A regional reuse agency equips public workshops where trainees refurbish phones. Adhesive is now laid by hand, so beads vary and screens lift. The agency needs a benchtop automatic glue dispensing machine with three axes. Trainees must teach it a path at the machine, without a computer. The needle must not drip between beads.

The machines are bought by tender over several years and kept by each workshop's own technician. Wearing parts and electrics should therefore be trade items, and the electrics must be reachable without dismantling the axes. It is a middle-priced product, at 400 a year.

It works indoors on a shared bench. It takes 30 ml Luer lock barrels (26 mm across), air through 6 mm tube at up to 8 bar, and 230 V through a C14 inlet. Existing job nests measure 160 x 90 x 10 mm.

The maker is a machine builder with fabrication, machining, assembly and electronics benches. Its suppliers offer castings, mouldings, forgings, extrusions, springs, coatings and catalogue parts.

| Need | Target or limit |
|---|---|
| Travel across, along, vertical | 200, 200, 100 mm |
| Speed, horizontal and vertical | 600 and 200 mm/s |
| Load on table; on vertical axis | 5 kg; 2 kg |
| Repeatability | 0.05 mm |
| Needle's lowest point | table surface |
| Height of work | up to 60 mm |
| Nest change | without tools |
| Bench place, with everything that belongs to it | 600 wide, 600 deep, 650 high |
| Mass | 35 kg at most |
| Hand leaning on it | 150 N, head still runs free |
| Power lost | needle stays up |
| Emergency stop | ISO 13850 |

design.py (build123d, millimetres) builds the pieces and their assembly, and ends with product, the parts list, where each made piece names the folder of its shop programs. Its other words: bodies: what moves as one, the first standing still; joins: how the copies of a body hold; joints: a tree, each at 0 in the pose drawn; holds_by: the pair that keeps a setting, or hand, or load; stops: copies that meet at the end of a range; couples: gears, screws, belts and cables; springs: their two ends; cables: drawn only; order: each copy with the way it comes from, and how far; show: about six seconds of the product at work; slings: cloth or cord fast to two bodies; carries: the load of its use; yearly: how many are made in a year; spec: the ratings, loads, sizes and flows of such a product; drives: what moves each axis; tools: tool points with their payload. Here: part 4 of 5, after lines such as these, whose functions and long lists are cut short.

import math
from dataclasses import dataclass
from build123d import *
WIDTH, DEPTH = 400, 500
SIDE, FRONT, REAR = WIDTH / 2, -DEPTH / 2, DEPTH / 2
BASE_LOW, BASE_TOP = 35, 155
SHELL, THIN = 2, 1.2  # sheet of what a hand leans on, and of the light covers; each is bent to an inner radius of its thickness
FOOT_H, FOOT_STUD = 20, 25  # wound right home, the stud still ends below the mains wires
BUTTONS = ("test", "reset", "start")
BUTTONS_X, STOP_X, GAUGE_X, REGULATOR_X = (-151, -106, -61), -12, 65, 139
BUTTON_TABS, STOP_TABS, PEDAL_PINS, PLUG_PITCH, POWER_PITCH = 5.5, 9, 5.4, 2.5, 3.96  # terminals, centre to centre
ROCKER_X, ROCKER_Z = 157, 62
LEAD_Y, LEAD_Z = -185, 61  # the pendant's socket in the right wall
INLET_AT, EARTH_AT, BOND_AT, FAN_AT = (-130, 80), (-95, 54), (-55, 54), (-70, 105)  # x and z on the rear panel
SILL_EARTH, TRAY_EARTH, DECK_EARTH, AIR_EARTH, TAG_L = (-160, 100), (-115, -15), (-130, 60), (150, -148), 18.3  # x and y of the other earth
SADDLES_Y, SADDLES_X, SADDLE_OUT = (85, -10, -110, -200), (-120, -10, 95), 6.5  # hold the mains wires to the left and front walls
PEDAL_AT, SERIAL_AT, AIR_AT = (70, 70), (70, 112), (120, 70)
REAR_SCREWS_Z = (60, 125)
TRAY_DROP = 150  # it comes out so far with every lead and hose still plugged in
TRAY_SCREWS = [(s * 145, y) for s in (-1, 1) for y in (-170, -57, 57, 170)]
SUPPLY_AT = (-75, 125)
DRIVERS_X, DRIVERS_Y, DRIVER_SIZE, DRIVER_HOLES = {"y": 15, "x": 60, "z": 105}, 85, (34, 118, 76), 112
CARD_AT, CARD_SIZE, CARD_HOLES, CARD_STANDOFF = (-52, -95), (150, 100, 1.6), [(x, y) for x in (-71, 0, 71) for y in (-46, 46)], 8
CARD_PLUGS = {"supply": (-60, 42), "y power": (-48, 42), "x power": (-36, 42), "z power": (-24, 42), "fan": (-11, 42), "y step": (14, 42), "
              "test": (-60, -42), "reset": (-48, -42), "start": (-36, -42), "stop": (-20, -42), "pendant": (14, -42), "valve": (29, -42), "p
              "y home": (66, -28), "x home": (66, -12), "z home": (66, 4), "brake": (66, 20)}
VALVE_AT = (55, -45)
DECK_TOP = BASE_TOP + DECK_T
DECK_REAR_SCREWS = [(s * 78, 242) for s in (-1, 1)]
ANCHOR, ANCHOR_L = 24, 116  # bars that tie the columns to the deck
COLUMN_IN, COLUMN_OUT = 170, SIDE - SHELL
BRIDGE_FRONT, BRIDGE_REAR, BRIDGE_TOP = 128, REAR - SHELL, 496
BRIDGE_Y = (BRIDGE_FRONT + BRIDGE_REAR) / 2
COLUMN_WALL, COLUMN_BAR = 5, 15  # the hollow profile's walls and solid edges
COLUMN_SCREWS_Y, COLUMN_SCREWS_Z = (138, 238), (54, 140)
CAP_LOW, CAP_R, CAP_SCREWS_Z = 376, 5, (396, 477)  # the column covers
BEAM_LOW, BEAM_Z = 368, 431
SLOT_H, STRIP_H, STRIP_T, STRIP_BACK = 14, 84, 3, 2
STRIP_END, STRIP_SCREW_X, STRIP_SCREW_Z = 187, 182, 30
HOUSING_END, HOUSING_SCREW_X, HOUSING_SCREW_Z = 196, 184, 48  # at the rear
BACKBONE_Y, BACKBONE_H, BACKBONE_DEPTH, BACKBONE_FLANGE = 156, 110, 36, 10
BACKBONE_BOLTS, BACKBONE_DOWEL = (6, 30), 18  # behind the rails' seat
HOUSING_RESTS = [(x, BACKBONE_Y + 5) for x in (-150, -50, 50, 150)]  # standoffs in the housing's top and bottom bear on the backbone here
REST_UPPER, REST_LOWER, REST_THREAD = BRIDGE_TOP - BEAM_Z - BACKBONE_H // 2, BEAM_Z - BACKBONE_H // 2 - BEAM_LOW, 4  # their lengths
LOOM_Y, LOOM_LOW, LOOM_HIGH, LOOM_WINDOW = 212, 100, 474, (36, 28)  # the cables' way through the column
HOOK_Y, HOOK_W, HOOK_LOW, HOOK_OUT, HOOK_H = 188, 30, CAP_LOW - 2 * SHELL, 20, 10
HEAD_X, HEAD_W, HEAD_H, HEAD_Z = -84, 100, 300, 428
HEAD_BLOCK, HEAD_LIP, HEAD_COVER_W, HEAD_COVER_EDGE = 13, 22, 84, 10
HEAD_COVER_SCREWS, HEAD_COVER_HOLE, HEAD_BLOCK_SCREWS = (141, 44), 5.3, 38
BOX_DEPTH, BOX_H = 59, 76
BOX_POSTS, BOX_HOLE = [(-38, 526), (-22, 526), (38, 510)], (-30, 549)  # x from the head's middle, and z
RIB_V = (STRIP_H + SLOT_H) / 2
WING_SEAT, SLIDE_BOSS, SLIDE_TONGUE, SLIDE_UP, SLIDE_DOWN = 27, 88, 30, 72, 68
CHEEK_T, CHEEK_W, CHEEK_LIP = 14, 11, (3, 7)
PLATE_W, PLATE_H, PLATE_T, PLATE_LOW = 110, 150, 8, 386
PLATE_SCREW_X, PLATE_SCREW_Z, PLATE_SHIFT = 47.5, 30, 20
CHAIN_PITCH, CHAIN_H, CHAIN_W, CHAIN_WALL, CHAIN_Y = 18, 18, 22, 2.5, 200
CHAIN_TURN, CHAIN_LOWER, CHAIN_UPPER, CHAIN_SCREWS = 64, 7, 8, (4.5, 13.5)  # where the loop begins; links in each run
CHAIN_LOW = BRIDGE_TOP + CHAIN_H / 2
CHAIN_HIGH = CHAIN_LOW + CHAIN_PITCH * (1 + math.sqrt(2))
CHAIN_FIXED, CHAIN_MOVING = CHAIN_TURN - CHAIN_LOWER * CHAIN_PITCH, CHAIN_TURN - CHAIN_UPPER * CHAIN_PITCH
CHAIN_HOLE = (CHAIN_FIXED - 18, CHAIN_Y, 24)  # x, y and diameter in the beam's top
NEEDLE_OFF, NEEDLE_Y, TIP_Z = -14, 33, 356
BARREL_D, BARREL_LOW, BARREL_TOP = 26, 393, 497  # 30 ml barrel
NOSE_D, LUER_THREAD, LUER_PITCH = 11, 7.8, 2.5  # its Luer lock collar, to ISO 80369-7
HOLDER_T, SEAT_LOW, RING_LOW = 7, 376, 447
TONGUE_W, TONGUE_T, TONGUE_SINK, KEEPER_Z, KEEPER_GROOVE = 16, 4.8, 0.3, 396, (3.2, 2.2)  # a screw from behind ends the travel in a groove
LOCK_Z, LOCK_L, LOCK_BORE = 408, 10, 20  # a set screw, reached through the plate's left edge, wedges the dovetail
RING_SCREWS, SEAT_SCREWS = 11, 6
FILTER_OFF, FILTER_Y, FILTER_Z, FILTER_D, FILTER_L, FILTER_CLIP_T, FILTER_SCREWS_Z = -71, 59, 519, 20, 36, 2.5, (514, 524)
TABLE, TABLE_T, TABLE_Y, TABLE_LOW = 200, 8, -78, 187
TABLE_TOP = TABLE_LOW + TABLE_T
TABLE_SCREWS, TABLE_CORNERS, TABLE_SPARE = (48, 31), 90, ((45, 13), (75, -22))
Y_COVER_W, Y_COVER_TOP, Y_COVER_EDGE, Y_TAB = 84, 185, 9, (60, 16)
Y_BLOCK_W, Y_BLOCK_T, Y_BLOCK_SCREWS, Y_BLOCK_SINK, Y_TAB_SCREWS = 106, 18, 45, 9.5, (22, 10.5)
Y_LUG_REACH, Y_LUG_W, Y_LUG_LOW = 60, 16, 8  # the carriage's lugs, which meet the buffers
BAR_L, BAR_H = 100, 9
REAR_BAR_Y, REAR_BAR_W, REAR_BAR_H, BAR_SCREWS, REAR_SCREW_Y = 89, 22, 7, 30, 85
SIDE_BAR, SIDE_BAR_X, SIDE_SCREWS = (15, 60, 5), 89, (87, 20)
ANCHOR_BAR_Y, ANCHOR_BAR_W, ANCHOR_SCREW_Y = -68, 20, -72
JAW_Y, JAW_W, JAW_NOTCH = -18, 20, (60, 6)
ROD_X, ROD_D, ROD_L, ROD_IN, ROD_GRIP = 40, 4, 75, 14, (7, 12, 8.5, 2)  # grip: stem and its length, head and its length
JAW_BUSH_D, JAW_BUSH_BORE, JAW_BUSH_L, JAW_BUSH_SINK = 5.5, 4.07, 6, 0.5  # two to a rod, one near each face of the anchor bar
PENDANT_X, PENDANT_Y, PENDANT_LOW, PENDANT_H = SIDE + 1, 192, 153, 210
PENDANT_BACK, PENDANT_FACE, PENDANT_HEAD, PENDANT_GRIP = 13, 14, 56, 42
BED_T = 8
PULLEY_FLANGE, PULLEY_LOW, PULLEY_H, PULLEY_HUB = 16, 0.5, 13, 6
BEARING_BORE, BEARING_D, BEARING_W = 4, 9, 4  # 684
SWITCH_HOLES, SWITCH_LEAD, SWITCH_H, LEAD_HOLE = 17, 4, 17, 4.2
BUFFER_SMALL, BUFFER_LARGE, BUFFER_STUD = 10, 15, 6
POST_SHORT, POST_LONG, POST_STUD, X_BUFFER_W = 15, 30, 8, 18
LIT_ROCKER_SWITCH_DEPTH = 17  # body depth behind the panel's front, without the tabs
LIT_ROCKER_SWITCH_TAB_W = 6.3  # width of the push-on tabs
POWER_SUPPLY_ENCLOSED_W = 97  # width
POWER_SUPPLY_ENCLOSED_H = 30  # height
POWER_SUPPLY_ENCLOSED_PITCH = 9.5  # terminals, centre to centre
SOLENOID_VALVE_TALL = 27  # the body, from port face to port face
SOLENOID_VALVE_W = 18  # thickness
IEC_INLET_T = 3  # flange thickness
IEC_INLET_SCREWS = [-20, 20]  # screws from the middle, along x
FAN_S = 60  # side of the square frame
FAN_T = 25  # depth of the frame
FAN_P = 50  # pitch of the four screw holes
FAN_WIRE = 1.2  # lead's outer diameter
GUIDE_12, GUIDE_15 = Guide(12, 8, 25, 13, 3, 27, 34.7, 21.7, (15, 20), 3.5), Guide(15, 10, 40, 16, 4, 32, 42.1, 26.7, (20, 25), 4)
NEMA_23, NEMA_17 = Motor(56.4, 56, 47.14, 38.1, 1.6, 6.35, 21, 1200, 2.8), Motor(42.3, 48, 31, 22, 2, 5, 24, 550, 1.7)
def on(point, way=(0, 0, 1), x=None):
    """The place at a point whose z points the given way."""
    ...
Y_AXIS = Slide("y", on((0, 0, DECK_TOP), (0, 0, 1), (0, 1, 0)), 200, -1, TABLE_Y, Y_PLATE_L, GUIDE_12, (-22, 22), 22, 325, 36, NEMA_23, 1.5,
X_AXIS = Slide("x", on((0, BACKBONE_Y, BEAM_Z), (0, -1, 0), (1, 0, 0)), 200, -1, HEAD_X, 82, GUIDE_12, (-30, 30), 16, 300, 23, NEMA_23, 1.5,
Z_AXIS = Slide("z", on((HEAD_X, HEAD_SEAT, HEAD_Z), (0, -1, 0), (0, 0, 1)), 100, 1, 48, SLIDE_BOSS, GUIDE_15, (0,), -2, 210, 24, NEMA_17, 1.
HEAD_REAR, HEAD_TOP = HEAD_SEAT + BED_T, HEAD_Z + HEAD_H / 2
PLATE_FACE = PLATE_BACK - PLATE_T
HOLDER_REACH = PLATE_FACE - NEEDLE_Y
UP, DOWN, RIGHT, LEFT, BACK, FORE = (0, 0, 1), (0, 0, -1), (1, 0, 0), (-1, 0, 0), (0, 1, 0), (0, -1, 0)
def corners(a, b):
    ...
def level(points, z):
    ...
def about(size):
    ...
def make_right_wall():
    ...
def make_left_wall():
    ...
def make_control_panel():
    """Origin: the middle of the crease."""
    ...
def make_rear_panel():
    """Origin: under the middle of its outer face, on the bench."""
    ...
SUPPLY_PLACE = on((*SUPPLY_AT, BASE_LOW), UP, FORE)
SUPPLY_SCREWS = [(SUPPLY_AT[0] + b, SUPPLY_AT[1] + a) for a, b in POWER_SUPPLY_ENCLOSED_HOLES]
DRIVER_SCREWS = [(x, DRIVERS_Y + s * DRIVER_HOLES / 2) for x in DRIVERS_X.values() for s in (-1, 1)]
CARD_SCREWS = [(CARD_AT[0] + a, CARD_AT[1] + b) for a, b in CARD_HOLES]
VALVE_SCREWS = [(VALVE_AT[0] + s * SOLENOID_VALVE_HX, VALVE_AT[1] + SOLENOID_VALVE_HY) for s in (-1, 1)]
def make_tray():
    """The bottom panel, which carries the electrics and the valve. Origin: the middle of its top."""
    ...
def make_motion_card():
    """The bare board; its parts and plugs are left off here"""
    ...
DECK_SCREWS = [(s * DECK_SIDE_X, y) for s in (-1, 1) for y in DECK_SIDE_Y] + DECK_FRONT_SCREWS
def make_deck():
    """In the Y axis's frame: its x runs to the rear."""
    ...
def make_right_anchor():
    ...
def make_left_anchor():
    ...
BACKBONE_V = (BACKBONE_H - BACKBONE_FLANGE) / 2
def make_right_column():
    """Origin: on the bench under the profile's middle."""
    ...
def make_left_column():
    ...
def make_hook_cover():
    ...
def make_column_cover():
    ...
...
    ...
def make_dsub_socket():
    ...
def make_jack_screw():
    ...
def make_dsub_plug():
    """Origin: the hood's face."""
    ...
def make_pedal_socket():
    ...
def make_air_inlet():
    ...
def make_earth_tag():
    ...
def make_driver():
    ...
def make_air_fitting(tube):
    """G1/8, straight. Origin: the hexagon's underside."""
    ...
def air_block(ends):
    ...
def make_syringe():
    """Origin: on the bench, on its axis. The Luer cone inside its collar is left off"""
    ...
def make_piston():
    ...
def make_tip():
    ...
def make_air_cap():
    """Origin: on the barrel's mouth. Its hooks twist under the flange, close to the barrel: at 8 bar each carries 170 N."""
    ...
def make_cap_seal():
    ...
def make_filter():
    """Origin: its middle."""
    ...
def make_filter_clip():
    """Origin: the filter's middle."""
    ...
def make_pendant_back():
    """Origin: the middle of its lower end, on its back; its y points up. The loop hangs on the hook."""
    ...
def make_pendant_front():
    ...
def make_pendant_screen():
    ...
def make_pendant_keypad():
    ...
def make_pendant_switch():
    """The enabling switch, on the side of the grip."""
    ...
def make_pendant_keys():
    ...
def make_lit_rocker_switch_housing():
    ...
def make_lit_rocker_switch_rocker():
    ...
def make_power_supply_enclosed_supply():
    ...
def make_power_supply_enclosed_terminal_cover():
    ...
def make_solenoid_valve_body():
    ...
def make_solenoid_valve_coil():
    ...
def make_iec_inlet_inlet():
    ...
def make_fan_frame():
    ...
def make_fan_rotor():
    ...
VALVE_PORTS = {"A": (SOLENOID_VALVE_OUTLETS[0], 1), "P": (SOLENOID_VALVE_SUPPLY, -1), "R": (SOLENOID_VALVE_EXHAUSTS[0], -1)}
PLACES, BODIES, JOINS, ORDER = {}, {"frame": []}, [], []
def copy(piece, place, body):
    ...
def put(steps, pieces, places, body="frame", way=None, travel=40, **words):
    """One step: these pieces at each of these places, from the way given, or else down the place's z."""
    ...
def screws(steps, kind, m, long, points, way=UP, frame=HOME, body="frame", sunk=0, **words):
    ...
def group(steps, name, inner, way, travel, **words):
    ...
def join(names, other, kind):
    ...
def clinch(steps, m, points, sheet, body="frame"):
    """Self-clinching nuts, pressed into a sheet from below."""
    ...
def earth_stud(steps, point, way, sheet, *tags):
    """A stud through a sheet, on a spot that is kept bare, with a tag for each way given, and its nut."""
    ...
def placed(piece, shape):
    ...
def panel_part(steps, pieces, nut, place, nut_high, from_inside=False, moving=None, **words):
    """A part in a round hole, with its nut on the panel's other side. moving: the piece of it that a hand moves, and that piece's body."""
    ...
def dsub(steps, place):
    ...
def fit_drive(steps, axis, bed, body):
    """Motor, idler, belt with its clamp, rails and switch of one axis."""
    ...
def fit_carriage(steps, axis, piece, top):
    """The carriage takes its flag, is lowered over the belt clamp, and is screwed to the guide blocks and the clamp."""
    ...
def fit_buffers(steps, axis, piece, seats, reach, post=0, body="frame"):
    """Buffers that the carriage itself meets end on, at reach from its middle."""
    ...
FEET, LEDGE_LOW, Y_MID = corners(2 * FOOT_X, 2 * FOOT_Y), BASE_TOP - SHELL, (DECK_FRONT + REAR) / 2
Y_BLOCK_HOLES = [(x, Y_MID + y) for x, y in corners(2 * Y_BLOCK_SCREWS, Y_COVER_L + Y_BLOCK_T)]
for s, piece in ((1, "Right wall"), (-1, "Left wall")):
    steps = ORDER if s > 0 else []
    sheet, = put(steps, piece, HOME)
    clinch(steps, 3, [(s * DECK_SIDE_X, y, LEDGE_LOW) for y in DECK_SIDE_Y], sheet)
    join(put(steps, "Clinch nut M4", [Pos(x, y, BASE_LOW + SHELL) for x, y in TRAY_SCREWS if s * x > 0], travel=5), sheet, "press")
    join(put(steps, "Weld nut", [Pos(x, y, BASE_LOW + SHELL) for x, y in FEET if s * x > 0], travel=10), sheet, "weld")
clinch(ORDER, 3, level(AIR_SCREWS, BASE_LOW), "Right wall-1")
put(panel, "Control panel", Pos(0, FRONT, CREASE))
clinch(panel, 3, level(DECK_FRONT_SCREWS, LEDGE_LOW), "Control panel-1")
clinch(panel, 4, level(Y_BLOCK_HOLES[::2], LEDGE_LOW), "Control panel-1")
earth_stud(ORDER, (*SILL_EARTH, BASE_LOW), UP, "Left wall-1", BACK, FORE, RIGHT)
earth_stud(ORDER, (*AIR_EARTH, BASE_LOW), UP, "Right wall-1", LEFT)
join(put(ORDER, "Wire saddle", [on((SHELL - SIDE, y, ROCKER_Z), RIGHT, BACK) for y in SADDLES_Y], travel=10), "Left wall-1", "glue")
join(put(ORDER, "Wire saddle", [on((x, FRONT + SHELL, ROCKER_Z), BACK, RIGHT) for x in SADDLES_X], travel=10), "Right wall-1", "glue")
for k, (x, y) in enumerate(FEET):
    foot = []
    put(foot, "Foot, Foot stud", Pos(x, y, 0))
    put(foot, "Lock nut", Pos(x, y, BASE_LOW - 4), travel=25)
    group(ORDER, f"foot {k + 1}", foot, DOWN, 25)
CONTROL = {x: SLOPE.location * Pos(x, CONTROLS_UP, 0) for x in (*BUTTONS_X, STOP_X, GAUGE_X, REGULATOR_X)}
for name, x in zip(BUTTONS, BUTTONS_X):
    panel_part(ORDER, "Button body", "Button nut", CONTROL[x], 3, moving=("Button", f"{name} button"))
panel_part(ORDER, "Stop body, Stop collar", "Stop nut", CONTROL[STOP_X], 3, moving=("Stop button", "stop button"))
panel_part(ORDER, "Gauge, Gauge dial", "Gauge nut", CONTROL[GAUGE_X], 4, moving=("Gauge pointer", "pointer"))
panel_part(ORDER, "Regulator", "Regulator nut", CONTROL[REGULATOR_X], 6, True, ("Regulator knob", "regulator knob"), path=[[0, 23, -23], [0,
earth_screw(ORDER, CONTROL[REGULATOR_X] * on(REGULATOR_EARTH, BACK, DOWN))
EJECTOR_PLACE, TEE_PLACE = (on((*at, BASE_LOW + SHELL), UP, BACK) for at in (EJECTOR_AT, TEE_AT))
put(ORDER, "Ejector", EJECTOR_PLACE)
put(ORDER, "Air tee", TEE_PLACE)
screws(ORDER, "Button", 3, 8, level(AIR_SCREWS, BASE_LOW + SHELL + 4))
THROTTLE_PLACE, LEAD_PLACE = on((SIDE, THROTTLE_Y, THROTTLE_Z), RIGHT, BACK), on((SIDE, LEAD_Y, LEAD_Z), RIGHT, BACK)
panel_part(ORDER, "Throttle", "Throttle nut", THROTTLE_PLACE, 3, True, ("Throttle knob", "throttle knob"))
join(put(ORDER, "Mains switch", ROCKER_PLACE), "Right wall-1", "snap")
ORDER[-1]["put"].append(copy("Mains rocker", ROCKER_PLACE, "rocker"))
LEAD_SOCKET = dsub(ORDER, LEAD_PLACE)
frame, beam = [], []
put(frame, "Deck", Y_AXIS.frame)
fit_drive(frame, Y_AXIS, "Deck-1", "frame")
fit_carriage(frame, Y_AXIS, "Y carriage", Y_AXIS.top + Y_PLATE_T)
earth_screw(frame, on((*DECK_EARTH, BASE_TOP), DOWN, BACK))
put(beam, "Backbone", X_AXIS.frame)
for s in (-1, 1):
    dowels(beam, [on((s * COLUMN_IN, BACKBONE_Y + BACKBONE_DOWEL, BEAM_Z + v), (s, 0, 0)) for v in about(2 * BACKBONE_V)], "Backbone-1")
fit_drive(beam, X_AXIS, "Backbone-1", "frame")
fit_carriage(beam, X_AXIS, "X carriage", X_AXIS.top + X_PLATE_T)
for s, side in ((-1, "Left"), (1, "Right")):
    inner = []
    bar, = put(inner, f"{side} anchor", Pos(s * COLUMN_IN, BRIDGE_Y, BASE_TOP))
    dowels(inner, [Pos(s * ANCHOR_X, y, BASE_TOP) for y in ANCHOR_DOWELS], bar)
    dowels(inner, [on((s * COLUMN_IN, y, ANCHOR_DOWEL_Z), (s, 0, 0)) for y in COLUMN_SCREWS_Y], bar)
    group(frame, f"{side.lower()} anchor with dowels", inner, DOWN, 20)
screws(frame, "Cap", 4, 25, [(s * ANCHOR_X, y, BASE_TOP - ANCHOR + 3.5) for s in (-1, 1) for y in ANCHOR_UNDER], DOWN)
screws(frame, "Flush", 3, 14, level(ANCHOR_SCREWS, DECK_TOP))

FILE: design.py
for s, side, post in ((-1, "Left", POST_LONG), (1, "Right", 0)):
    inner = []
    put(inner, f"{side} column", Pos(s * (COLUMN_IN + COLUMN_OUT) / 2, BRIDGE_Y, 0))
    fit_buffers(inner, X_AXIS, "Buffer", [X_AXIS.frame * on((s * COLUMN_IN, v, X_BUFFER_W), (-s, 0, 0)) for v in about(2 * RIB_V)], X_AXIS.car_l / 2, post)
    group(frame, f"{side.lower()} column with buffers", inner, (s, 0, 0), 25)
    screws(frame, "Cap", 5, 35, [(s * (COLUMN_IN - ANCHOR), y, COLUMN_SCREWS_Z[1]) for y in COLUMN_SCREWS_Y], (-s, 0, 0))
    if s < 0:
        group(frame, "backbone with X axis", beam, RIGHT, 45)
    screws(frame, "Cap", 5, 16, [(s * (COLUMN_IN + COLUMN_WALL), BACKBONE_Y + w, BEAM_Z + v) for w in BACKBONE_BOLTS for v in about(2 * BACKBONE_V)], (s, 0, 0))
group(ORDER, "deck with bridge", frame, UP, 140)
screws(ORDER, "Flush", 3, 12, level(DECK_SCREWS, DECK_TOP))
for s in (-1, 1):
    screws(ORDER, "Flush", 4, 10, [(s * SIDE, y, z) for y in COLUMN_SCREWS_Y for z in COLUMN_SCREWS_Z], (s, 0, 0))

# The rear panel with its sockets and the fan
rear = []


def on_rear(point, y=REAR):
    return on((point[0], y, point[1]), BACK, LEFT)


put(rear, "Rear panel", Pos(0, REAR, 0))
clinch(rear, 3, level(DECK_REAR_SCREWS, LEDGE_LOW), "Rear panel-1")
clinch(rear, 4, level(Y_BLOCK_HOLES[1::2], LEDGE_LOW), "Rear panel-1")
earth_stud(rear, (EARTH_AT[0], REAR, EARTH_AT[1]), FORE, "Rear panel-1", LEFT)
earth_stud(rear, (BOND_AT[0], REAR, BOND_AT[1]), FORE, "Rear panel-1", LEFT, RIGHT)
join(put(rear, "Clinch nut M3", [on((INLET_AT[0] + x, BRIDGE_REAR, INLET_AT[1]), FORE) for x in IEC_INLET_SCREWS], travel=5), "Rear panel-1", "press")
put(rear, "Mains inlet", on_rear(INLET_AT))
screws(rear, "Flush", 3, 8, [(x, 0, IEC_INLET_T) for x in IEC_INLET_SCREWS], UP, on_rear(INLET_AT))
panel_part(rear, "Pedal socket", "Pedal nut", on_rear(PEDAL_AT), 2, from_inside=True)
panel_part(rear, "Air inlet", "Air inlet nut", on_rear(AIR_AT), 4)
dsub(rear, on_rear(SERIAL_AT))
FAN_PLACE = on((FAN_AT[0], BRIDGE_REAR, FAN_AT[1]), FORE, RIGHT)
put(rear, "Fan, Fan rotor", FAN_PLACE, travel=30)
FAN_SCREWS = [(FAN_AT[0] + a, FAN_AT[1] + b) for a, b in corners(FAN_P, FAN_P)]
screws(rear, "Button", 4, 35, [(x, REAR, z) for x, z in FAN_SCREWS], BACK)
put(rear, "Insert nut", [on((x, BRIDGE_REAR - FAN_T, z), FORE) for x, z in FAN_SCREWS], travel=12)
group(ORDER, "rear panel", rear, BACK, 50)
screws(ORDER, "Button", 4, 10, [(s * HOUSING_SCREW_X, REAR, z) for s in (-1, 1) for z in REAR_SCREWS_Z], BACK)
screws(ORDER, "Flush", 3, 12, level(DECK_REAR_SCREWS, DECK_TOP))

# The tray is loaded and held under the base, where its leads and hoses are plugged in; then it goes in from below
tray = []
put(tray, "Tray", Pos(0, 0, BASE_LOW))
join(put(tray, "Standoff", [Pos(x, y, BASE_LOW - SHELL) for x, y in CARD_SCREWS], way=DOWN, travel=10), "Tray-1", "press")
clinch(tray, 3, level(DRIVER_SCREWS + VALVE_SCREWS, BASE_LOW - SHELL), "Tray-1")
earth_stud(tray, (*TRAY_EARTH, BASE_LOW - SHELL), UP, "Tray-1", BACK)
CARD_LOW = BASE_LOW - SHELL + CARD_STANDOFF
put(tray, "Motion card", Pos(*CARD_AT, CARD_LOW))
screws(tray, "Button", 3, 6, level(CARD_SCREWS, CARD_LOW + CARD_SIZE[2]))
put(tray, "Power supply, Terminal cover", SUPPLY_PLACE)
put(tray, "Washer M3", [on(p, DOWN) for p in level(SUPPLY_SCREWS, BASE_LOW - SHELL)], travel=5)  # they keep the screws short of the depth that the supply allows
screws(tray, "Button", 3, 4, level(SUPPLY_SCREWS, BASE_LOW - SHELL - 0.5), DOWN)
put(tray, "Stepper driver", [Pos(x, DRIVERS_Y, BASE_LOW) for x in DRIVERS_X.values()])
screws(tray, "Button", 3, 8, level(DRIVER_SCREWS, BASE_LOW + 3))
valve, VALVE_PLACE = [], Pos(*VALVE_AT, BASE_LOW)
put(valve, "Valve, Valve coil", VALVE_PLACE)
VALVE_MOUTH = {k: VALVE_PLACE * on((x, s * SOLENOID_VALVE_TALL / 2, SOLENOID_VALVE_W / 2), (0, s, 0), UP) for k, (x, s) in VALVE_PORTS.items()}
for k, place in VALVE_MOUTH.items():
    put(valve, "Air fitting 4" if k == "A" else "Air fitting 6", place, travel=10)
group(tray, "valve", valve, UP, 30)
screws(tray, "Cap", 3, 22, level(VALVE_SCREWS, BASE_LOW + SOLENOID_VALVE_W))
group(ORDER, "loaded tray", tray, DOWN, TRAY_DROP)
screws(ORDER, "Button", 4, 8, level(TRAY_SCREWS, BASE_LOW - SHELL), DOWN)

housing = []
put(housing, "Beam housing", Pos(0, BRIDGE_REAR, 0))
for long, z, way in ((REST_UPPER, BRIDGE_TOP, DOWN), (REST_LOWER, BEAM_LOW, UP)):
    join(put(housing, f"Beam standoff {long}", [on(p, way) for p in level(HOUSING_RESTS, z)], way=tuple(-Vector(way)), travel=long + 2), "Beam housing-1", "press")
clinch(housing, 3, [(CHAIN_FIXED + x, CHAIN_Y, BRIDGE_TOP - THIN) for x in CHAIN_SCREWS], "Beam housing-1")
join(put(housing, "Beam grommet", Pos(*CHAIN_HOLE[:2], BRIDGE_TOP), travel=10), "Beam housing-1", "snap")
group(ORDER, "beam housing", housing, BACK, 130)
screws(ORDER, "Button", 4, 8, [(x, BRIDGE_REAR + THIN, BEAM_Z + z) for x, z in corners(2 * HOUSING_SCREW_X, 2 * HOUSING_SCREW_Z)], BACK)

# The head is built and tried on the bench, and hung on the X carriage as one unit
HEAD, SLIDE, HOLDER, head = "x carriage", "z carriage", "holder", []
put(head, "Z body", Z_AXIS.frame, HEAD)
put(head, "Box post", [on((HEAD_X + x, HEAD_REAR, z), BACK) for x, z in BOX_POSTS], HEAD, travel=10)
screws(head, "Cap", 3, 16, level(POST_HOLES, 0), UP, Z_AXIS.frame, HEAD)
fit_drive(head, Z_AXIS, "Z body-1", HEAD)
fit_carriage(head, Z_AXIS, "Z slide", SLIDE_TOP)
for s, reach in ((-1, SLIDE_DOWN), (1, SLIDE_UP)):
    end, place = [], Z_AXIS.frame * Rot(0, 0, 90 - 90 * s) * Pos(HEAD_H / 2, 0, 0)
    put(end, "Z end block", place, HEAD)
    fit_buffers(end, Z_AXIS, "Z buffer", [place * on((-HEAD_BLOCK, 0, BUFFER_W), LEFT)], reach, body=HEAD)
    group(head, f"z end {'upper' if s > 0 else 'lower'}", end, FORE, 40)
screws(head, "Flush", 4, 16, level(HEAD_BLOCK_HOLES, -BED_T), DOWN, Z_AXIS.frame, HEAD)
box, bracket, BOX_REAR = [], [], HEAD_REAR + BOX_DEPTH
put(box, "Motor box", Pos(HEAD_X, BOX_REAR, BOX_Z), HEAD)
join(put(box, "Box grommet", on((HEAD_X + BOX_HOLE[0], BOX_REAR, BOX_HOLE[1]), BACK), HEAD, travel=10), "Motor box-1", "snap")
group(head, "motor box", box, BACK, 65)
put(bracket, "Chain bracket", Pos(HEAD_X, BOX_REAR, CHAIN_HIGH - CHAIN_H / 2), HEAD)
clinch(bracket, 3, [(CHAIN_MOVING + x, CHAIN_Y, CHAIN_HIGH - CHAIN_H / 2 - SHELL) for x in CHAIN_SCREWS], "Chain bracket-1", HEAD)
group(head, "chain bracket", bracket, BACK, 20)
screws(head, "Button", 3, 8, [(HEAD_X + x, BOX_REAR + SHELL, z) for x, z in BOX_POSTS], BACK, body=HEAD)
group(ORDER, "head", head, FORE, 100)
for upper in (False, True):  # between the belt's runs; the slide is run down for the upper two
    aside = {"aside": {name: [0, 0, -0.6 * Z_AXIS.stroke] for name in BODIES[SLIDE]}} if upper else {}
    screws(ORDER, "Flush", 4, 16, [(u, v, 0) for u, v in HEAD_RIB_HOLES if upper == (u > 0)], UP, Z_AXIS.frame, HEAD, **aside)
put(ORDER, "Z cover", Z_AXIS.frame * Pos(0, 0, HEAD_FACE), HEAD, travel=20)
screws(ORDER, "Flush", 3, 6, level(corners(2 * HEAD_COVER_SCREWS[0], 2 * HEAD_COVER_SCREWS[1]), HEAD_FACE), UP, Z_AXIS.frame, HEAD)
put(ORDER, "Drag chain", Pos(0, CHAIN_Y, 0), way=BACK, travel=30)
for x, z, body in ((CHAIN_FIXED, CHAIN_LOW, "frame"), (CHAIN_MOVING, CHAIN_HIGH, HEAD)):
    screws(ORDER, "Flush", 3, 6, [(x + u, CHAIN_Y, z - CHAIN_H / 2 + CHAIN_WALL) for u in CHAIN_SCREWS], body=body)

# Covers, table and clamp
put(ORDER, "Beam strip", on((0, BRIDGE_FRONT + STRIP_BACK + STRIP_T, BEAM_Z), FORE, RIGHT), way=RIGHT, travel=WIDTH)
screws(ORDER, "Flush", 3, 6, [(x, BRIDGE_FRONT, BEAM_Z + z) for x, z in corners(2 * STRIP_SCREW_X, 2 * STRIP_SCREW_Z)], FORE)
for s, cover in ((1, "Hook cover"), (-1, "Column cover")):
    put(ORDER, cover, Pos(s * COLUMN_OUT, BRIDGE_Y, 0) * Rot(0, 0, 90 - 90 * s), way=(s, 0, 0))
    screws(ORDER, "Flush", 3, 8, [(s * (COLUMN_OUT + SHELL), y, z) for y in COLUMN_SCREWS_Y for z in CAP_SCREWS_Z], (s, 0, 0))
cover = []
put(cover, "Y cover", Pos(0, Y_MID, Y_COVER_TOP))
for s, post in ((-1, POST_SHORT), (1, POST_LONG)):  # of each tab's two screws, one is the buffer's post
    put(cover, "Y end block", Pos(0, Y_MID + s * (Y_COVER_L + Y_BLOCK_T) / 2, BASE_TOP) * Rot(0, 0, 90 + 90 * s), way=(0, s, 0))
    left, right = [(x, Y_MID + s * (Y_COVER_L / 2 - SHELL), Y_COVER_TOP - Y_TAB_SCREWS[1]) for x in about(2 * Y_TAB_SCREWS[0])]
    screws(cover, "Button", 4, 10, [left], (0, -s, 0))
    fit_buffers(cover, Y_AXIS, "Y buffer", [on(right, (0, -s, 0), RIGHT)], Y_LUG_REACH, post)
group(ORDER, "y cover", cover, UP, 40)
screws(ORDER, "Cap", 4, 25, level(Y_BLOCK_HOLES, Y_COVER_TOP - Y_BLOCK_SINK), sunk=Y_BLOCK_SINK)
CARRIER, ON_TABLE = "y carriage", Pos(0, TABLE_Y, TABLE_TOP)
put(ORDER, "Table", ON_TABLE, CARRIER)
screws(ORDER, "Flush", 4, 16, level(corners(2 * TABLE_SCREWS[0], 2 * TABLE_SCREWS[1]), 0), UP, ON_TABLE, CARRIER)
put(ORDER, "Rear bar", ON_TABLE * Pos(0, REAR_BAR_Y, 0), CARRIER)  # rear and side bars slide in their slots to suit the nest; drawn as set
put(ORDER, "Side bar", [ON_TABLE * Pos(x, 0, 0) * Rot(0, 0, 90) for x in about(2 * SIDE_BAR_X)], CARRIER)
clamp = []
put(clamp, "Anchor bar", ON_TABLE * Pos(0, ANCHOR_BAR_Y, 0), CARRIER)
SPRING_PLACES = [ON_TABLE * on((x, ANCHOR_BAR_Y + ANCHOR_BAR_W / 2, BAR_H / 2), BACK) for x in about(2 * ROD_X)]
BUSH_DEPTHS = JAW_BUSH_SINK, ANCHOR_BAR_W - JAW_BUSH_SINK - JAW_BUSH_L
join(put(clamp, "Jaw bush", [place * Pos(0, 0, -deep) for place in SPRING_PLACES for deep in BUSH_DEPTHS], CARRIER, travel=25), "Anchor bar-1", "press")
JAW_STOP, = put(clamp, f"Buffer post {POST_SHORT}", ON_TABLE * on((0, ANCHOR_BAR_Y + ANCHOR_BAR_W / 2, BAR_H / 2), BACK, RIGHT), CARRIER, travel=POST_STUD + 2)
for k, x in enumerate(about(2 * ROD_X)):
    pull, place = [], ON_TABLE * on((x, ANCHOR_BAR_Y - ANCHOR_BAR_W / 2, BAR_H / 2), BACK)
    grip, = put(pull, "Jaw grip", place, "jaw")
    join(put(pull, "Jaw rod", place, "jaw", travel=15), grip, "press")
    group(clamp, f"jaw rod {k + 1}", pull, FORE, 70)
put(clamp, "Jaw spring", SPRING_PLACES, CARRIER, travel=50)
put(clamp, "Jaw", ON_TABLE * Pos(0, JAW_Y, 0), "jaw", BACK, 20)
for s in (-1, 1):
    put(clamp, "Rod set screw", ON_TABLE * on((s * (ROD_X + ROD_D / 2 + 8), JAW_Y, BAR_H / 2), (s, 0, 0)), "jaw", travel=10)
group(ORDER, "clamp", clamp, UP, 20)
screws(ORDER, "Cap", 4, 16, level(BAR_HOLES["anchor"], BAR_H), UP, ON_TABLE, CARRIER)
screws(ORDER, "Cap", 4, 12, level(BAR_HOLES["rear"], REAR_BAR_H) + level(BAR_HOLES["side"], SIDE_BAR[2]), UP, ON_TABLE, CARRIER)

# Tool plate, syringe and pendant
put(ORDER, "Cheek", [Z_AXIS.carriage * Rot(0, 0, turn) * Pos(0, PLATE_SCREW_X, SLIDE_TOP) for turn in (0, 180)], SLIDE, travel=30)
plate, inner, NEEDLE, FILTER_PLACE = [], [], Pos(HEAD_X + NEEDLE_OFF, NEEDLE_Y, 0), Pos(HEAD_X + FILTER_OFF, FILTER_Y, FILTER_Z)
put(plate, "Tool plate", on((HEAD_X, PLATE_FACE, PLATE_MID), FORE, RIGHT), SLIDE)
put(inner, "Syringe bracket", NEEDLE * on((0, HOLDER_REACH, BRACKET_LOW), FORE, RIGHT), HOLDER)
for piece, low, across, way in (("Syringe seat", SEAT_LOW, SEAT_SCREWS, DOWN), ("Syringe ring", RING_LOW, RING_SCREWS, UP)):
    put(inner, piece, NEEDLE * Pos(0, 0, low), HOLDER, way, 10)
    screws(inner, "Button", 3, 12, [(x, HOLDER_REACH - HOLDER_T / 2, low + HOLDER_T * (way is UP)) for x in about(2 * across)], way, NEEDLE, HOLDER)
put(inner, "Nose bush", NEEDLE * Pos(0, 0, BRACKET_LOW), HOLDER, travel=10)
group(plate, "syringe holder", inner, DOWN, TONGUE_L + 5)
KEEPER, = screws(plate, "Button", 3, 5, [(0, HOLDER_REACH + PLATE_T, KEEPER_Z)], BACK, NEEDLE, SLIDE)
LOCK, = put(plate, "Lock screw", NEEDLE * on((-TONGUE_W / 2 - LOCK_L, HOLDER_REACH + PLATE_T / 2, LOCK_Z), LEFT), SLIDE, travel=40)
group(ORDER, "tool plate with holder", plate, FORE, 40)
screws(ORDER, "Flush", 3, 30, level(WING_HOLES, SLIDE_TOP + CHEEK_T + PLATE_T), UP, Z_AXIS.carriage, SLIDE)
put(ORDER, "Filter clip", FILTER_PLACE, SLIDE, LEFT, 20)
screws(ORDER, "Button", 3, 8, [(HEAD_X - PLATE_W / 2 - FILTER_CLIP_T, PLATE_FACE + PLATE_T / 2, z) for z in FILTER_SCREWS_Z], LEFT, body=SLIDE)
join(put(ORDER, "Filter", FILTER_PLACE, SLIDE, travel=50), "Filter clip-1", "clamp")  # the clip's open rings spring round it
syringe, CAP_PLACE = [], NEEDLE * Pos(0, 0, BARREL_TOP)
put(syringe, "Syringe", NEEDLE, HOLDER)
put(syringe, "Tip", NEEDLE, HOLDER, DOWN, 10)

join(put(syringe, "Piston", CAP_PLACE * Pos(0, 0, -22), HOLDER, travel=35), "Syringe-1", "press")  # its wiper lip slides down the barrel as the glue goes
put(syringe, "Air cap", CAP_PLACE, HOLDER, travel=15, turn={"at": list(CAP_PLACE.position), "axis": UP, "angle": 90})
syringe[-1]["put"].append(copy("Cap seal", CAP_PLACE * Pos(0, 0, -4.35), HOLDER))
join(["Air cap-1", "Syringe-1"], "Cap seal-1", "press")  # the O-ring is squeezed by a fifth between the two; the hooks hold the cap
group(ORDER, "syringe", syringe, UP, 110)
put(ORDER, "Thumb screw", [NEEDLE * on((0, -d / 2 - 8, low + HOLDER_T / 2), FORE) for d, low in ((NOSE_D, SEAT_LOW), (BARREL_D, RING_LOW))], HOLDER, travel=10)
PENDANT_PLACE = on((PENDANT_X, PENDANT_Y, PENDANT_LOW), RIGHT, BACK)
put(ORDER, "Pendant back, Pendant front, Pendant screen, Pendant keypad, Pendant keys, Pendant switch", PENDANT_PLACE, path=[[0, 0, HOOK_H - SHELL + 0.4], [40, 0, 0]])
join(["Pendant back-1"], "Hook cover-1", "rests")
PLUG_PLACES = PENDANT_PLACE * on((0, 0, PENDANT_BACK), FORE, RIGHT), LEAD_PLACE * Pos(0, 0, 4.5)
for place, socket in zip(PLUG_PLACES, ("Pendant back-1", LEAD_SOCKET)):
    join(put(ORDER, "Lead plug", place, travel=10), socket, "press")  # pushed on, and held by its two locking screws

# ---- Cables and hoses
CABLES = []
BROWN, AZURE, EARTH, RED, JET, GREY = (f"{colour} plastic" for colour in ("#7a4a1e", "#2a5fd0", "#8fbf2a", "#c0281e", "black", "grey"))


def cable(d, finish, through):
    CABLES.append({"d": d, "finish": finish, "through": [[body, [round(c, 2) for c in p], [round(c, 3) + 0.0 for c in way.normalized()]] for body, p, way in through]})


def on_bodies(route):
    """A body's name in a route hands the points after it to that body."""
    body, points = "frame", []
    for item in route:
        if isinstance(item, str):
            body = item
        else:
            points.append((body, Vector(item)))
    return points


def lead(d, finish, *route):
    """Straight runs, with bends of five diameters where there is room for them."""
    bodies, p = zip(*on_bodies(route))
    runs = [b - a for a, b in zip(p, p[1:])]
    turns = [0, *(math.tan(math.radians(a.get_angle(b)) / 2) for a, b in zip(runs, runs[1:])), 0]
    room = [(run.length - 1) / max(turns[k] + turns[k + 1], 0.01) for k, run in enumerate(runs)]
    through = [(bodies[0], p[0], runs[0])]
    for k in range(1, len(runs)):
        reach = turns[k] * min(5 * d, room[k - 1], room[k])
        through += [(bodies[k], p[k] - runs[k - 1].normalized() * reach, runs[k - 1]), (bodies[k], p[k] + runs[k].normalized() * reach, runs[k])][:1 + (reach > 0.01)]
    cable(d, finish, through + [(bodies[-1], p[-1], runs[-1])])


def hanging(d, finish, start, end, *route):
    """A free curve through its points, which starts and ends along the ways given."""
    bodies, p = zip(*on_bodies(route))
    ways = [Vector(start), *((b - a).normalized() + (c - b).normalized() for a, b, c in zip(p, p[1:], p[2:])), Vector(end)]
    cable(d, finish, zip(bodies, p, ways))


def from_card(plug, high, aside=0):
    x, y = CARD_AT[0] + CARD_PLUGS[plug][0] + aside, CARD_AT[1] + CARD_PLUGS[plug][1]
    return (x, y, CARD_LOW + CARD_SIZE[2]), (x, y, high)


def from_driver(name, y, high):
    return [(DRIVERS_X[name] + 8, DRIVERS_Y + y, z) for z in (BASE_LOW + DRIVER_SIZE[2], high)]


def from_supply(terminal, y):
    x = SUPPLY_AT[0] - POWER_SUPPLY_ENCLOSED_W / 2 + 3 + (terminal + 0.5) * POWER_SUPPLY_ENCLOSED_PITCH
    return [(x, v, BASE_LOW + POWER_SUPPLY_ENCLOSED_H - 11.5) for v in (SUPPLY_AT[1] - 74.4, y)]


def out_of(place, *depths, u=0, v=0):
    return [(place * Pos(u, v, w)).position for w in depths]


def up_column(x, y, low=LOOM_LOW + 3, top=LOOM_HIGH + 2):
    """From x in the base, in at the lower window and up, each lead at a y of its own."""
    middle = -(COLUMN_IN + COLUMN_OUT) / 2
    return (x, y, low), (middle, y, low), (middle, y, top)


def to_head(x, lane, aside, low=LOOM_LOW + 3):
    """Up the column and through the chain, to whose end links it is tied."""
    slant, y, z = CHAIN_PITCH / math.sqrt(2), CHAIN_Y + aside, LOOM_HIGH + 2
    return (*up_column(x, lane, low), (-140, lane, z), (CHAIN_HOLE[0] - 32, y, z), (CHAIN_HOLE[0] - 11, y, z), (CHAIN_HOLE[0] + 5, y, CHAIN_LOW), (CHAIN_TURN, y, CHAIN_LOW),
            (CHAIN_TURN + slant, y, CHAIN_LOW + slant), (CHAIN_TURN + slant, y, CHAIN_HIGH - slant), (CHAIN_TURN, y, CHAIN_HIGH), HEAD, (CHAIN_MOVING, y, CHAIN_HIGH))


def into_box(aside, right, up):
    return [(HEAD_X + BOX_HOLE[0] + right, y, BOX_HOLE[1] + up) for y in (CHAIN_Y + aside, BOX_REAR)]


def switch_lead(axis, deep):
    return out_of(axis.frame, -deep, 0, u=axis.switch_u, v=axis.switch_v + SWITCH_LEAD)


# A lead of several cores is one cable, and the plugs on card, drivers and motors are left off
# The card's plugs are keyed, and each pin-out has a series or pin count of its own
# Every lead and hose between tray and shell lies in a service loop, long enough for the tray's drop
# Supply rails
#   110 or 230 V, 3 or 1.6 A: C14 inlet with its T4A fuse, both poles of the rocker, supply.
#   Earth: from the inlet to a stud of its own in the rear panel; from a second stud to the supply and the shell; from the shell to tray, deck and regulator. The bridge is bolted bare to the deck's anchors.
#   24 V, 6.5 A from the supply to the card, fused there at 6.3 A: fan, pendant, and the card's regulator, whose 5 V, 1 A feed the logic, the home switches and the drivers' inputs.
#   24 V over the stop button's first closed contact, 0.2 A: the coils of the card's two relays, and the Z brake. A diode from ground takes the brake's current when the contact opens.
#   24 V switched, 4 A, over both relays in series: the three drivers and the valve. The card reads this rail; after a stop it closes the relays again only at the reset button, the first over 22 ohms.
# Motors (open loop, no encoders), each on a microstep driver of 4.2 A that takes step, direction and enable from the card
#   Y and X: set to 1.5 A a phase, at which they slip at the 100 N that belt and idler bear; 4 x 0.5 mm2; Y under the deck, X up the left column.
#   Z: 1.7 A, 4 x 0.25 mm2, flexible, up the column and through the drag chain; beside it the 2 cores of its brake.
# Inputs of the card: three home switches (3 cores each, those of X and Z beside their motors' leads), test, reset and start buttons, pedal, the stop button's second contact.
# Outputs of the card: valve (transistor and diode, 0.2 A), Z brake (transistor and suppressor, 0.17 A), fan (0.1 A), RS232 to the pendant and to the rear socket.
# The pendant's lead has four more cores for the two contacts of its enabling switch, which await a safety relay.
# Air: inlet, tee, regulator with gauge, valve, column, chain, filter, syringe. From the tee a throttled ejector sucks on the valve's exhaust.
def from_rocker(row, s):
    """Insulated flag receptacles lead the wires away to the left, clear of foot and regulator; the outer tab's wire passes above the inner tab."""
    x, y, z = ROCKER_X + 5.5 * s - LIT_ROCKER_SWITCH_TAB_W / 2, FRONT + LIT_ROCKER_SWITCH_DEPTH + 4, ROCKER_Z + row
    return [(x, y, z), *[(x - 7, y, z + 5)] * (s > 0), (136, y, z + 5 * (s > 0))]


for pole, (finish, s) in enumerate(((BROWN, 1), (AZURE, -1))):  # 0.75 mm2; out along the walls, and back beside itself
    z = ROCKER_Z + 1.3 * s
    (x, y), (x2, y2) = [(SHELL - SIDE + out, FRONT + SHELL + out) for out in (SADDLE_OUT - 1.3, SADDLE_OUT + 1.3)]
    terminal = from_supply(pole, -24)
    lead(2.4, finish, *out_of(on_rear(INLET_AT), -32, -62, u=-7 * s, v=3), (-148, 160 - 4 * s, z), (-148, 114, z), (x, 114, z), (x, y, z), (122, y, z), *from_rocker(0, s)[::-1])
    lead(2.4, finish, *from_rocker(10, s), (120 - s, y2, z + 10), (106 - s, y2, z), (x2, y2, z), (x2, 55, z), (-152, 55, z), (-152, -24, z), (terminal[0][0], -24, z), terminal[0])


def from_tag(k, out=14):
    return out_of(PLACES["Earth tag"][k] * on((0, 0, 2), RIGHT), TAG_L, TAG_L + out)


SILL_TO_REAR, SILL_TO_TRAY, SILL_TO_DECK, SILL_TO_AIR, REGULATOR_END, DECK_END, INLET_END, REAR_TO_SILL, REAR_TO_SUPPLY, TRAY_END = range(len(PLACES["Earth tag"]))
lead(2.4, EARTH, *out_of(on_rear(INLET_AT), -32, -50, v=7), (INLET_AT[0], 200, EARTH_AT[1]), *from_tag(INLET_END, 16)[::-1])
lead(2.4, EARTH, *from_tag(REAR_TO_SUPPLY, 18), (-19, 30, 72), *from_supply(2, 30)[::-1])
lead(2.4, EARTH, *from_tag(REAR_TO_SILL, 10), (-84, 215, 45), (-131, 215, 45), (-131, 150, 45), *from_tag(SILL_TO_REAR)[::-1])
lead(2.4, EARTH, *from_tag(SILL_TO_TRAY), (SILL_EARTH[0], -40, 42), (-134, -40, 42), (-134, 30, 42), *from_tag(TRAY_END, 27)[::-1])
lead(2.4, EARTH, *from_tag(SILL_TO_DECK, 12), *from_tag(DECK_END, 22)[::-1])
lead(2.4, EARTH, *from_tag(SILL_TO_AIR, 12), *from_tag(REGULATOR_END, 25)[::-1])
for terminal, finish, aside in ((5, RED, -POWER_PITCH / 2), (4, JET, POWER_PITCH / 2)):  # plus to the plug's pin 1, on the left
    lead(2.6, finish, *from_supply(terminal, 0), *from_card("supply", 62 + 2 * aside, aside)[::-1])
for n in DRIVERS_X:
    lead(4.5, RED, *from_card(f"{n} power", 142), *from_driver(n, 14, 142)[::-1])
    lead(4, GREY, *from_card(f"{n} step", 129), *from_driver(n, -30, 129)[::-1])
lead(5, JET, *from_driver("y", 36, 140), (-70, 121, 140), (-70, 148, 105), *out_of(Y_AXIS.frame * on((Y_AXIS.motor_u, 0, -BED_T - NEMA_23.long + 6), LEFT), 54, NEMA_23.side / 2 + 5))
lead(5, JET, *from_driver("x", 36, 131), (72, 205, 131), (38, 205, 131), (38, 166, 131), (-112, 166, 131), *up_column(-132, 225), (-80, 225, LOOM_HIGH + 2),
     *out_of(X_AXIS.frame * on((X_AXIS.motor_u, 0, -BED_T - NEMA_23.long + 6), RIGHT), 60, NEMA_23.side / 2 + 5))
Z_MOTOR = PLACES["Stepper 17"][0]
lead(4, JET, *from_driver("z", 36, 143), (113, 205, 143), (85, 205, 143), (85, 166, 143), (-124, 166, 143), *to_head(-142, 212, 1.6), *into_box(1.6, -3, 0),
     *[(Z_MOTOR * Pos(-u, 0, 6 - NEMA_17.long)).position for u in (59, NEMA_17.side / 2 + 5)])
lead(3, JET, *from_card("brake", 92), (-148, -75, 92), *to_head(-148, 207, -2.4), *into_box(-2.4, 2, -3.2),
     *[(Z_MOTOR * Pos(-u, 2.8, -NEMA_17.long - 3)).position for u in (54, NEMA_17.side / 2)])
lead(3, GREY, *from_card("y home", 146), (14, -155, 146), (14, -155, 85), *switch_lead(Y_AXIS, DECK_TOP - 85))
lead(3, GREY, *from_card("x home", 92), (-160, -107, 92), *up_column(-160, 197, top=BEAM_Z + X_AXIS.switch_v + SWITCH_LEAD), *switch_lead(X_AXIS, 197 - BACKBONE_Y))
lead(3, GREY, *from_card("z home", 92), (-154, -91, 92), *to_head(-154, 202, -6), *into_box(-6, 2, 3.2), (HEAD_X + BOX_HOLE[0] + 2, HEAD_REAR + 36, BOX_HOLE[1] + 3.2), *switch_lead(Z_AXIS, 22))
for pin, (finish, s) in enumerate(((RED, -1), (JET, 1))):
    aside = s * PLUG_PITCH / 2
    for plug, x in zip(BUTTONS, BUTTONS_X):
        lead(1.6, finish, *from_card(plug, 146, aside), (x + (pin - 1) * BUTTON_TABS, -166, 146), *out_of(CONTROL[x], -80, -37, u=(pin - 1) * BUTTON_TABS))
    for contact in (-1, 1):
        x = contact * PLUG_PITCH + aside
        lead(1.6, finish, *from_card("stop", 146, x), (x - 50, -166, 146), *out_of(CONTROL[STOP_X], -78, -49, u=contact * STOP_TABS / 2, v=s * STOP_TABS / 2))
    lead(1.6, finish, *from_card("pedal", 68, aside), (82.5 + aside, 0, 68), (82.5 + aside, 165 + aside, 68), (40 + aside, 165 + aside, 68), (40 + aside, 200 - aside, 68),
         *out_of(on_rear(PEDAL_AT), -50 - aside, -12, u=-s * PEDAL_PINS / 2))
    lead(FAN_WIRE, finish, *from_card("fan", 68, aside), (aside - 10, 0, 68), (aside - 10, 215 + aside, 60),
         *[(FAN_AT[0] + s * FAN_WIRE / 2, 235, z) for z in (60 + aside, FAN_AT[1] - FAN_S / 2 + 0.2)])
lead(4, GREY, *from_card("pendant", 120), (-8, -137, 120), (30, -140, 120), (30, LEAD_Y, LEAD_Z), *out_of(LEAD_PLACE, -12))
lead(4, GREY, *from_card("serial", 88), (37.5, 5, 88), (37.5, 160, 88), (100, 160, 88), (100, 198, 100), *out_of(on_rear(SERIAL_AT), -52, -12))
lead(4, JET, *from_card("valve", 76), (32, -137, 76), (32, -80, 76), *[(x, VALVE_AT[1] + 27.5, z) for x, z in ((128, 76), (128, BASE_LOW + 9), (VALVE_AT[0] + 48, BASE_LOW + 9))])


def from_port(place, way, mouth, out=22):
    """Into a push-in port, and straight out of it."""
    return out_of(place * on((0, 0, 0), way), mouth - 10, mouth, mouth + out)


TEE, EJECTOR = TEE_PLACE * Pos(0, 0, 9), EJECTOR_PLACE * Pos(0, 0, 9)
REGULATOR, THROTTLE = CONTROL[REGULATOR_X] * Pos(0, 0, -34), THROTTLE_PLACE * Pos(0, 0, -16)
lead(6, AZURE, *from_port(on_rear(AIR_AT), DOWN, 20, 40), (158, 150, 70), (158, -25, 70), *from_port(TEE, RIGHT, 24)[::-1])
lead(6, AZURE, *from_port(TEE, BACK, 17), (126, -110, 126), (193, -155, 126), *from_port(REGULATOR, RIGHT, 32)[::-1])
lead(6, AZURE, *from_port(TEE, LEFT, 24, 36), *from_port(THROTTLE, LEFT, 20)[::-1])
lead(6, AZURE, *from_port(THROTTLE, RIGHT, 20, 194), *from_port(EJECTOR, RIGHT, 24)[::-1])
lead(6, AZURE, *from_port(REGULATOR, LEFT, 32), (95, -70, 125), (47, -70, 125), (47, -110, 100), *from_port(VALVE_MOUTH["P"], UP, 16.7, 35)[::-1])
lead(6, AZURE, *from_port(EJECTOR, BACK, 17, 23), (136, -22, 92), (105, -130, 80), *from_port(VALVE_MOUTH["R"], UP, 16.7, 55)[::-1])
lead(4, AZURE, *from_port(REGULATOR, DOWN, 26, 16), *from_port(CONTROL[GAUGE_X], DOWN, 40, 36)[::-1])
FILTER_MOUTHS = out_of(FILTER_PLACE, FILTER_L / 2, -FILTER_L / 2)
# Behind the motor box the head's hose lies in a loop, which pays out 110 for the Z stroke; over the box it runs free
lead(4, "clear", *from_port(VALVE_MOUTH["A"], UP, 16.7, 28), (0, 13, 80), (-142, 13, 80), *to_head(-142, 218, 6, LOOM_LOW - 5),
     (-104, CHAIN_Y + 6, CHAIN_HIGH), (-135, CHAIN_Y + 6, 522), (-175, 200, 522), (-175, 194, 570), (-120, 188, 582), (-139, 110, 582), SLIDE, (FILTER_MOUTHS[0].X, FILTER_Y, 572), FILTER_MOUTHS[0])
hanging(4, "clear", DOWN, DOWN, SLIDE, *out_of(FILTER_PLACE, -FILTER_L / 2, -27), (-154, 58.5, 484), (-142, 51, 472), (-128, 42, 488), HOLDER, (-125, 38, 515), (-112, 35, 530), *out_of(CAP_PLACE, 18, 10, 3))
hanging(7, "#f59a2e plastic", DOWN, LEFT, *out_of(PLUG_PLACES[0], 33), (217, 184, 50), (248, 146, 10), (280, 65, 3.6), (293, 15, 3.6), (266, -12, 3.6), (232, 0, 3.6), (217, 32, 3.6), (230, 64, 5),
        (260, 62, 11), (283, 14, 11), (292, -60, 3.6), (295, -125, 3.6), (286, -170, 5), (270, -185, 26), (260, -185, 49), *out_of(PLUG_PLACES[1], 33))

if __name__ == "__main__":
    assembly = Compound(children=[
        *placed("Right wall", make_right_wall()),  # Right wall
        *placed("Clinch nut M3", make_clinch_nut(3)),  # Clinch nut M3
        *placed("Clinch nut M4", make_clinch_nut(4)),  # Clinch nut M4
        *placed("Weld nut", make_weld_nut()),  # Weld nut
        *placed("Left wall", make_left_wall()),  # Left wall
        *placed("Control panel", make_control_panel()),  # Control panel
        *placed("Earth stud", make_sleeve(4, 0, 0, 12)),  # Earth stud
        *placed("Earth tag", make_earth_tag()),  # Earth tag
        *placed("Insert nut", make_insert_nut()),  # Insert nut
        *placed("Wire saddle", make_wire_saddle()),  # Wire saddle
        *placed("Foot", make_foot()),  # Foot
        *placed("Foot stud", make_sleeve(8, 0, 12, FOOT_H + FOOT_STUD)),  # Foot stud
        *placed("Lock nut", make_nut(8, 13, 4)),  # Lock nut
        *placed("Button body", make_button_body()),  # Button body
        *placed("Button", make_button()),  # Button
        *placed("Button nut", make_nut(22, 25, 3)),  # Button nut
        *placed("Stop body", make_stop_body()),  # Stop body
        *placed("Stop collar", make_stop_collar()),  # Stop collar
        *placed("Stop button", make_stop_button()),  # Stop button
        *placed("Stop nut", make_nut(22, 25, 3)),  # Stop nut
        *placed("Gauge", make_gauge_case()),  # Gauge
        *placed("Gauge dial", make_gauge_dial()),  # Gauge dial
        *placed("Gauge pointer", make_gauge_pointer()),  # Gauge pointer
        *placed("Gauge nut", make_sleeve(47, 40.6, 0, 4)),  # Gauge nut
        *placed("Regulator", make_regulator()),  # Regulator
        *placed("Regulator knob", make_regulator_knob()),  # Regulator knob
        *placed("Regulator nut", make_regulator_nut()),  # Regulator nut
        *placed("Throttle", make_throttle()),  # Throttle
        *placed("Throttle knob", make_throttle_knob()),  # Throttle knob
        *placed("Throttle nut", make_nut(10, 13, 3)),  # Throttle nut

        *placed("Mains switch", make_lit_rocker_switch_housing()),  # Mains switch
        *placed("Mains rocker", make_lit_rocker_switch_rocker()),  # Mains rocker
        *placed("D-sub socket", make_dsub_socket()),  # D-sub socket
        *placed("Jack screw", make_jack_screw()),  # Jack screw
        *placed("Deck", make_deck()),  # Deck
        *placed("Lead bush", make_lead_bush()),  # Lead bush
        *placed("Stepper 23", make_motor(NEMA_23)),  # Stepper 23
        *placed("Stepper shaft 23", make_motor_shaft(NEMA_23)),  # Stepper shaft 23
        *placed("Pulley 23", make_pulley(NEMA_23.shaft, PULLEY_HUB)),  # Pulley 23
        *placed("Pulley set screw", make_set_screw(3, 4)),  # Pulley set screw
        *placed("Tension bar", make_tension_bar()),  # Tension bar
        *placed("Idler axle", make_idler_axle()),  # Idler axle
        *placed("Idler", make_pulley(BEARING_D - 0.012, 0)),  # Idler
        *placed("Bearing outer ring", make_bearing_ring(False)),  # Bearing outer ring
        *placed("Bearing inner ring", make_bearing_ring(True)),  # Bearing inner ring
        *placed("Idler spacer", make_idler_spacer()),  # Idler spacer
        *placed("E-clip", make_e_clip()),  # E-clip
        *placed("Y belt", make_belt(Y_AXIS)),  # Y belt
        *placed("Y rail", make_rail(Y_AXIS)),  # Y rail
        *placed("Guide block 12", make_guide_block(GUIDE_12)),  # Guide block 12
        *placed("Home switch", make_home_switch()),  # Home switch
        *placed("Buffer", make_buffer(BUFFER_SMALL)),  # Buffer
        *placed("Y buffer", make_buffer(BUFFER_LARGE)),  # Y buffer
        *placed("Buffer post 15", make_buffer_post(POST_SHORT)),  # Buffer post 15
        *placed("Buffer post 30", make_buffer_post(POST_LONG)),  # Buffer post 30
        *placed("Y carriage", make_y_carriage()),  # Y carriage
        *placed("Home flag", make_home_flag()),  # Home flag
        *placed("Belt anchor", make_belt_anchor()),  # Belt anchor
        *placed("Belt comb", make_belt_comb()),  # Belt comb
        *placed("Spring washer", make_sleeve(7.6, 4.1, 0, 0.9)),  # Spring washer
        *placed("Right anchor", make_right_anchor()),  # Right anchor
        *placed("Left anchor", make_left_anchor()),  # Left anchor
        *placed("Backbone", make_backbone()),  # Backbone
        *placed("Dowel", make_dowel()),  # Dowel
        *placed("X belt", make_belt(X_AXIS)),  # X belt
        *placed("X rail", make_rail(X_AXIS)),  # X rail
        *placed("X carriage", make_x_carriage()),  # X carriage
        *placed("Left column", make_left_column()),  # Left column
        *placed("Right column", make_right_column()),  # Right column
        *placed("Rear panel", make_rear_panel()),  # Rear panel
        *placed("Mains inlet", make_iec_inlet_inlet()),  # Mains inlet
        *placed("Pedal socket", make_pedal_socket()),  # Pedal socket
        *placed("Pedal nut", make_nut(12, 14, 2)),  # Pedal nut
        *placed("Air inlet", make_air_inlet()),  # Air inlet
        *placed("Air inlet nut", make_nut(14, 17, 4)),  # Air inlet nut
        *placed("Fan", make_fan_frame()),  # Fan
        *placed("Fan rotor", make_fan_rotor()),  # Fan rotor
        *placed("Tray", make_tray()),  # Tray
        *placed("Standoff", make_sleeve(4.2, 3, 0, CARD_STANDOFF)),  # Standoff
        *placed("Motion card", make_motion_card()),  # Motion card
        *placed("Power supply", make_power_supply_enclosed_supply()),  # Power supply
        *placed("Terminal cover", make_power_supply_enclosed_terminal_cover()),  # Terminal cover
        *placed("Washer M3", make_sleeve(7, 3.2, 0, 0.5)),  # Washer M3
        *placed("Stepper driver", make_driver()),  # Stepper driver
        *placed("Valve", make_solenoid_valve_body()),  # Valve
        *placed("Valve coil", make_solenoid_valve_coil()),  # Valve coil
        *placed("Air fitting 4", make_air_fitting(4)),  # Air fitting 4
        *placed("Air fitting 6", make_air_fitting(6)),  # Air fitting 6
        *placed("Ejector", air_block((1,))),  # Ejector
        *placed("Air tee", air_block((-1, 1))),  # Air tee
        *placed("Z body", make_z_body()),  # Z body
        *placed("Jack plate", make_jack_plate()),  # Jack plate
        *placed("Box post", make_box_post()),  # Box post
        *placed("Beam housing", make_beam_housing()),  # Beam housing
        *placed("Beam standoff 10", make_blind_standoff(REST_UPPER)),  # Beam standoff 10
        *placed("Beam standoff 8", make_blind_standoff(REST_LOWER)),  # Beam standoff 8
        *placed("Beam grommet", make_grommet(CHAIN_HOLE[2], 18, THIN)),  # Beam grommet
        *placed("Stepper 17", make_motor(NEMA_17)),  # Stepper 17
        *placed("Stepper shaft 17", make_motor_shaft(NEMA_17)),  # Stepper shaft 17
        *placed("Pulley 17", make_pulley(NEMA_17.shaft, PULLEY_HUB)),  # Pulley 17
        *placed("Z belt", make_belt(Z_AXIS)),  # Z belt
        *placed("Z rail", make_rail(Z_AXIS)),  # Z rail
        *placed("Guide block 15", make_guide_block(GUIDE_15)),  # Guide block 15
        *placed("Z brake", make_motor_brake()),  # Z brake
        *placed("Z slide", make_z_slide()),  # Z slide
        *placed("Z end block", make_z_end_block()),  # Z end block
        *placed("Z buffer", make_buffer(BUFFER_LARGE)),  # Z buffer
        *placed("Z cover", make_z_cover()),  # Z cover
        *placed("Motor box", make_motor_box()),  # Motor box
        *placed("Box grommet", make_grommet(16, 12, THIN)),  # Box grommet
        *placed("Chain bracket", make_chain_bracket()),  # Chain bracket
        *placed("Drag chain", make_drag_chain()),  # Drag chain
        *placed("Beam strip", make_beam_strip()),  # Beam strip
        *placed("Hook cover", make_hook_cover()),  # Hook cover
        *placed("Column cover", make_column_cover()),  # Column cover
        *placed("Y cover", make_y_cover()),  # Y cover
        *placed("Y end block", make_y_end_block()),  # Y end block
        *placed("Table", make_table()),  # Table
        *placed("Rear bar", make_rear_bar()),  # Rear bar
        *placed("Side bar", make_side_bar()),  # Side bar
        *placed("Anchor bar", make_anchor_bar()),  # Anchor bar
        *placed("Jaw grip", make_jaw_grip()),  # Jaw grip
        *placed("Jaw rod", make_jaw_rod()),  # Jaw rod
        *placed("Jaw bush", make_jaw_bush()),  # Jaw bush
        *placed("Jaw spring", make_jaw_spring()),  # Jaw spring
        *placed("Jaw", make_jaw()),  # Jaw
        *placed("Rod set screw", make_set_screw(3, 8)),  # Rod set screw
        *placed("Lock screw", make_set_screw(4, LOCK_L)),  # Lock screw
        *placed("Cheek", make_cheek()),  # Cheek
        *placed("Tool plate", make_tool_plate()),  # Tool plate
        *placed("Filter clip", make_filter_clip()),  # Filter clip
        *placed("Filter", make_filter()),  # Filter
        *placed("Syringe bracket", make_syringe_bracket()),  # Syringe bracket
        *placed("Syringe seat", make_syringe_seat()),  # Syringe seat
        *placed("Syringe ring", make_syringe_ring()),  # Syringe ring
        *placed("Nose bush", make_nose_bush()),  # Nose bush
        *placed("Syringe", make_syringe()),  # Syringe
        *placed("Tip", make_tip()),  # Tip
        *placed("Piston", make_piston()),  # Piston
        *placed("Air cap", make_air_cap()),  # Air cap
        *placed("Cap seal", make_cap_seal()),  # Cap seal
        *placed("Thumb screw", make_thumb_screw()),  # Thumb screw
        *placed("Pendant back", make_pendant_back()),  # Pendant back
        *placed("Pendant front", make_pendant_front()),  # Pendant front
        *placed("Pendant screen", make_pendant_screen()),  # Pendant screen
        *placed("Pendant keypad", make_pendant_keypad()),  # Pendant keypad
        *placed("Pendant keys", make_pendant_keys()),  # Pendant keys
        *placed("Pendant switch", make_pendant_switch()),  # Pendant switch
        *placed("Lead plug", make_dsub_plug()),  # Lead plug
        *placed("Button screw M3x4", make_screw("Button", 3, 4)),  # Button screw M3x4
        *placed("Button screw M3x5", make_screw("Button", 3, 5)),  # Button screw M3x5
        *placed("Button screw M3x6", make_screw("Button", 3, 6)),  # Button screw M3x6
        *placed("Button screw M3x8", make_screw("Button", 3, 8)),  # Button screw M3x8
        *placed("Button screw M3x12", make_screw("Button", 3, 12)),  # Button screw M3x12
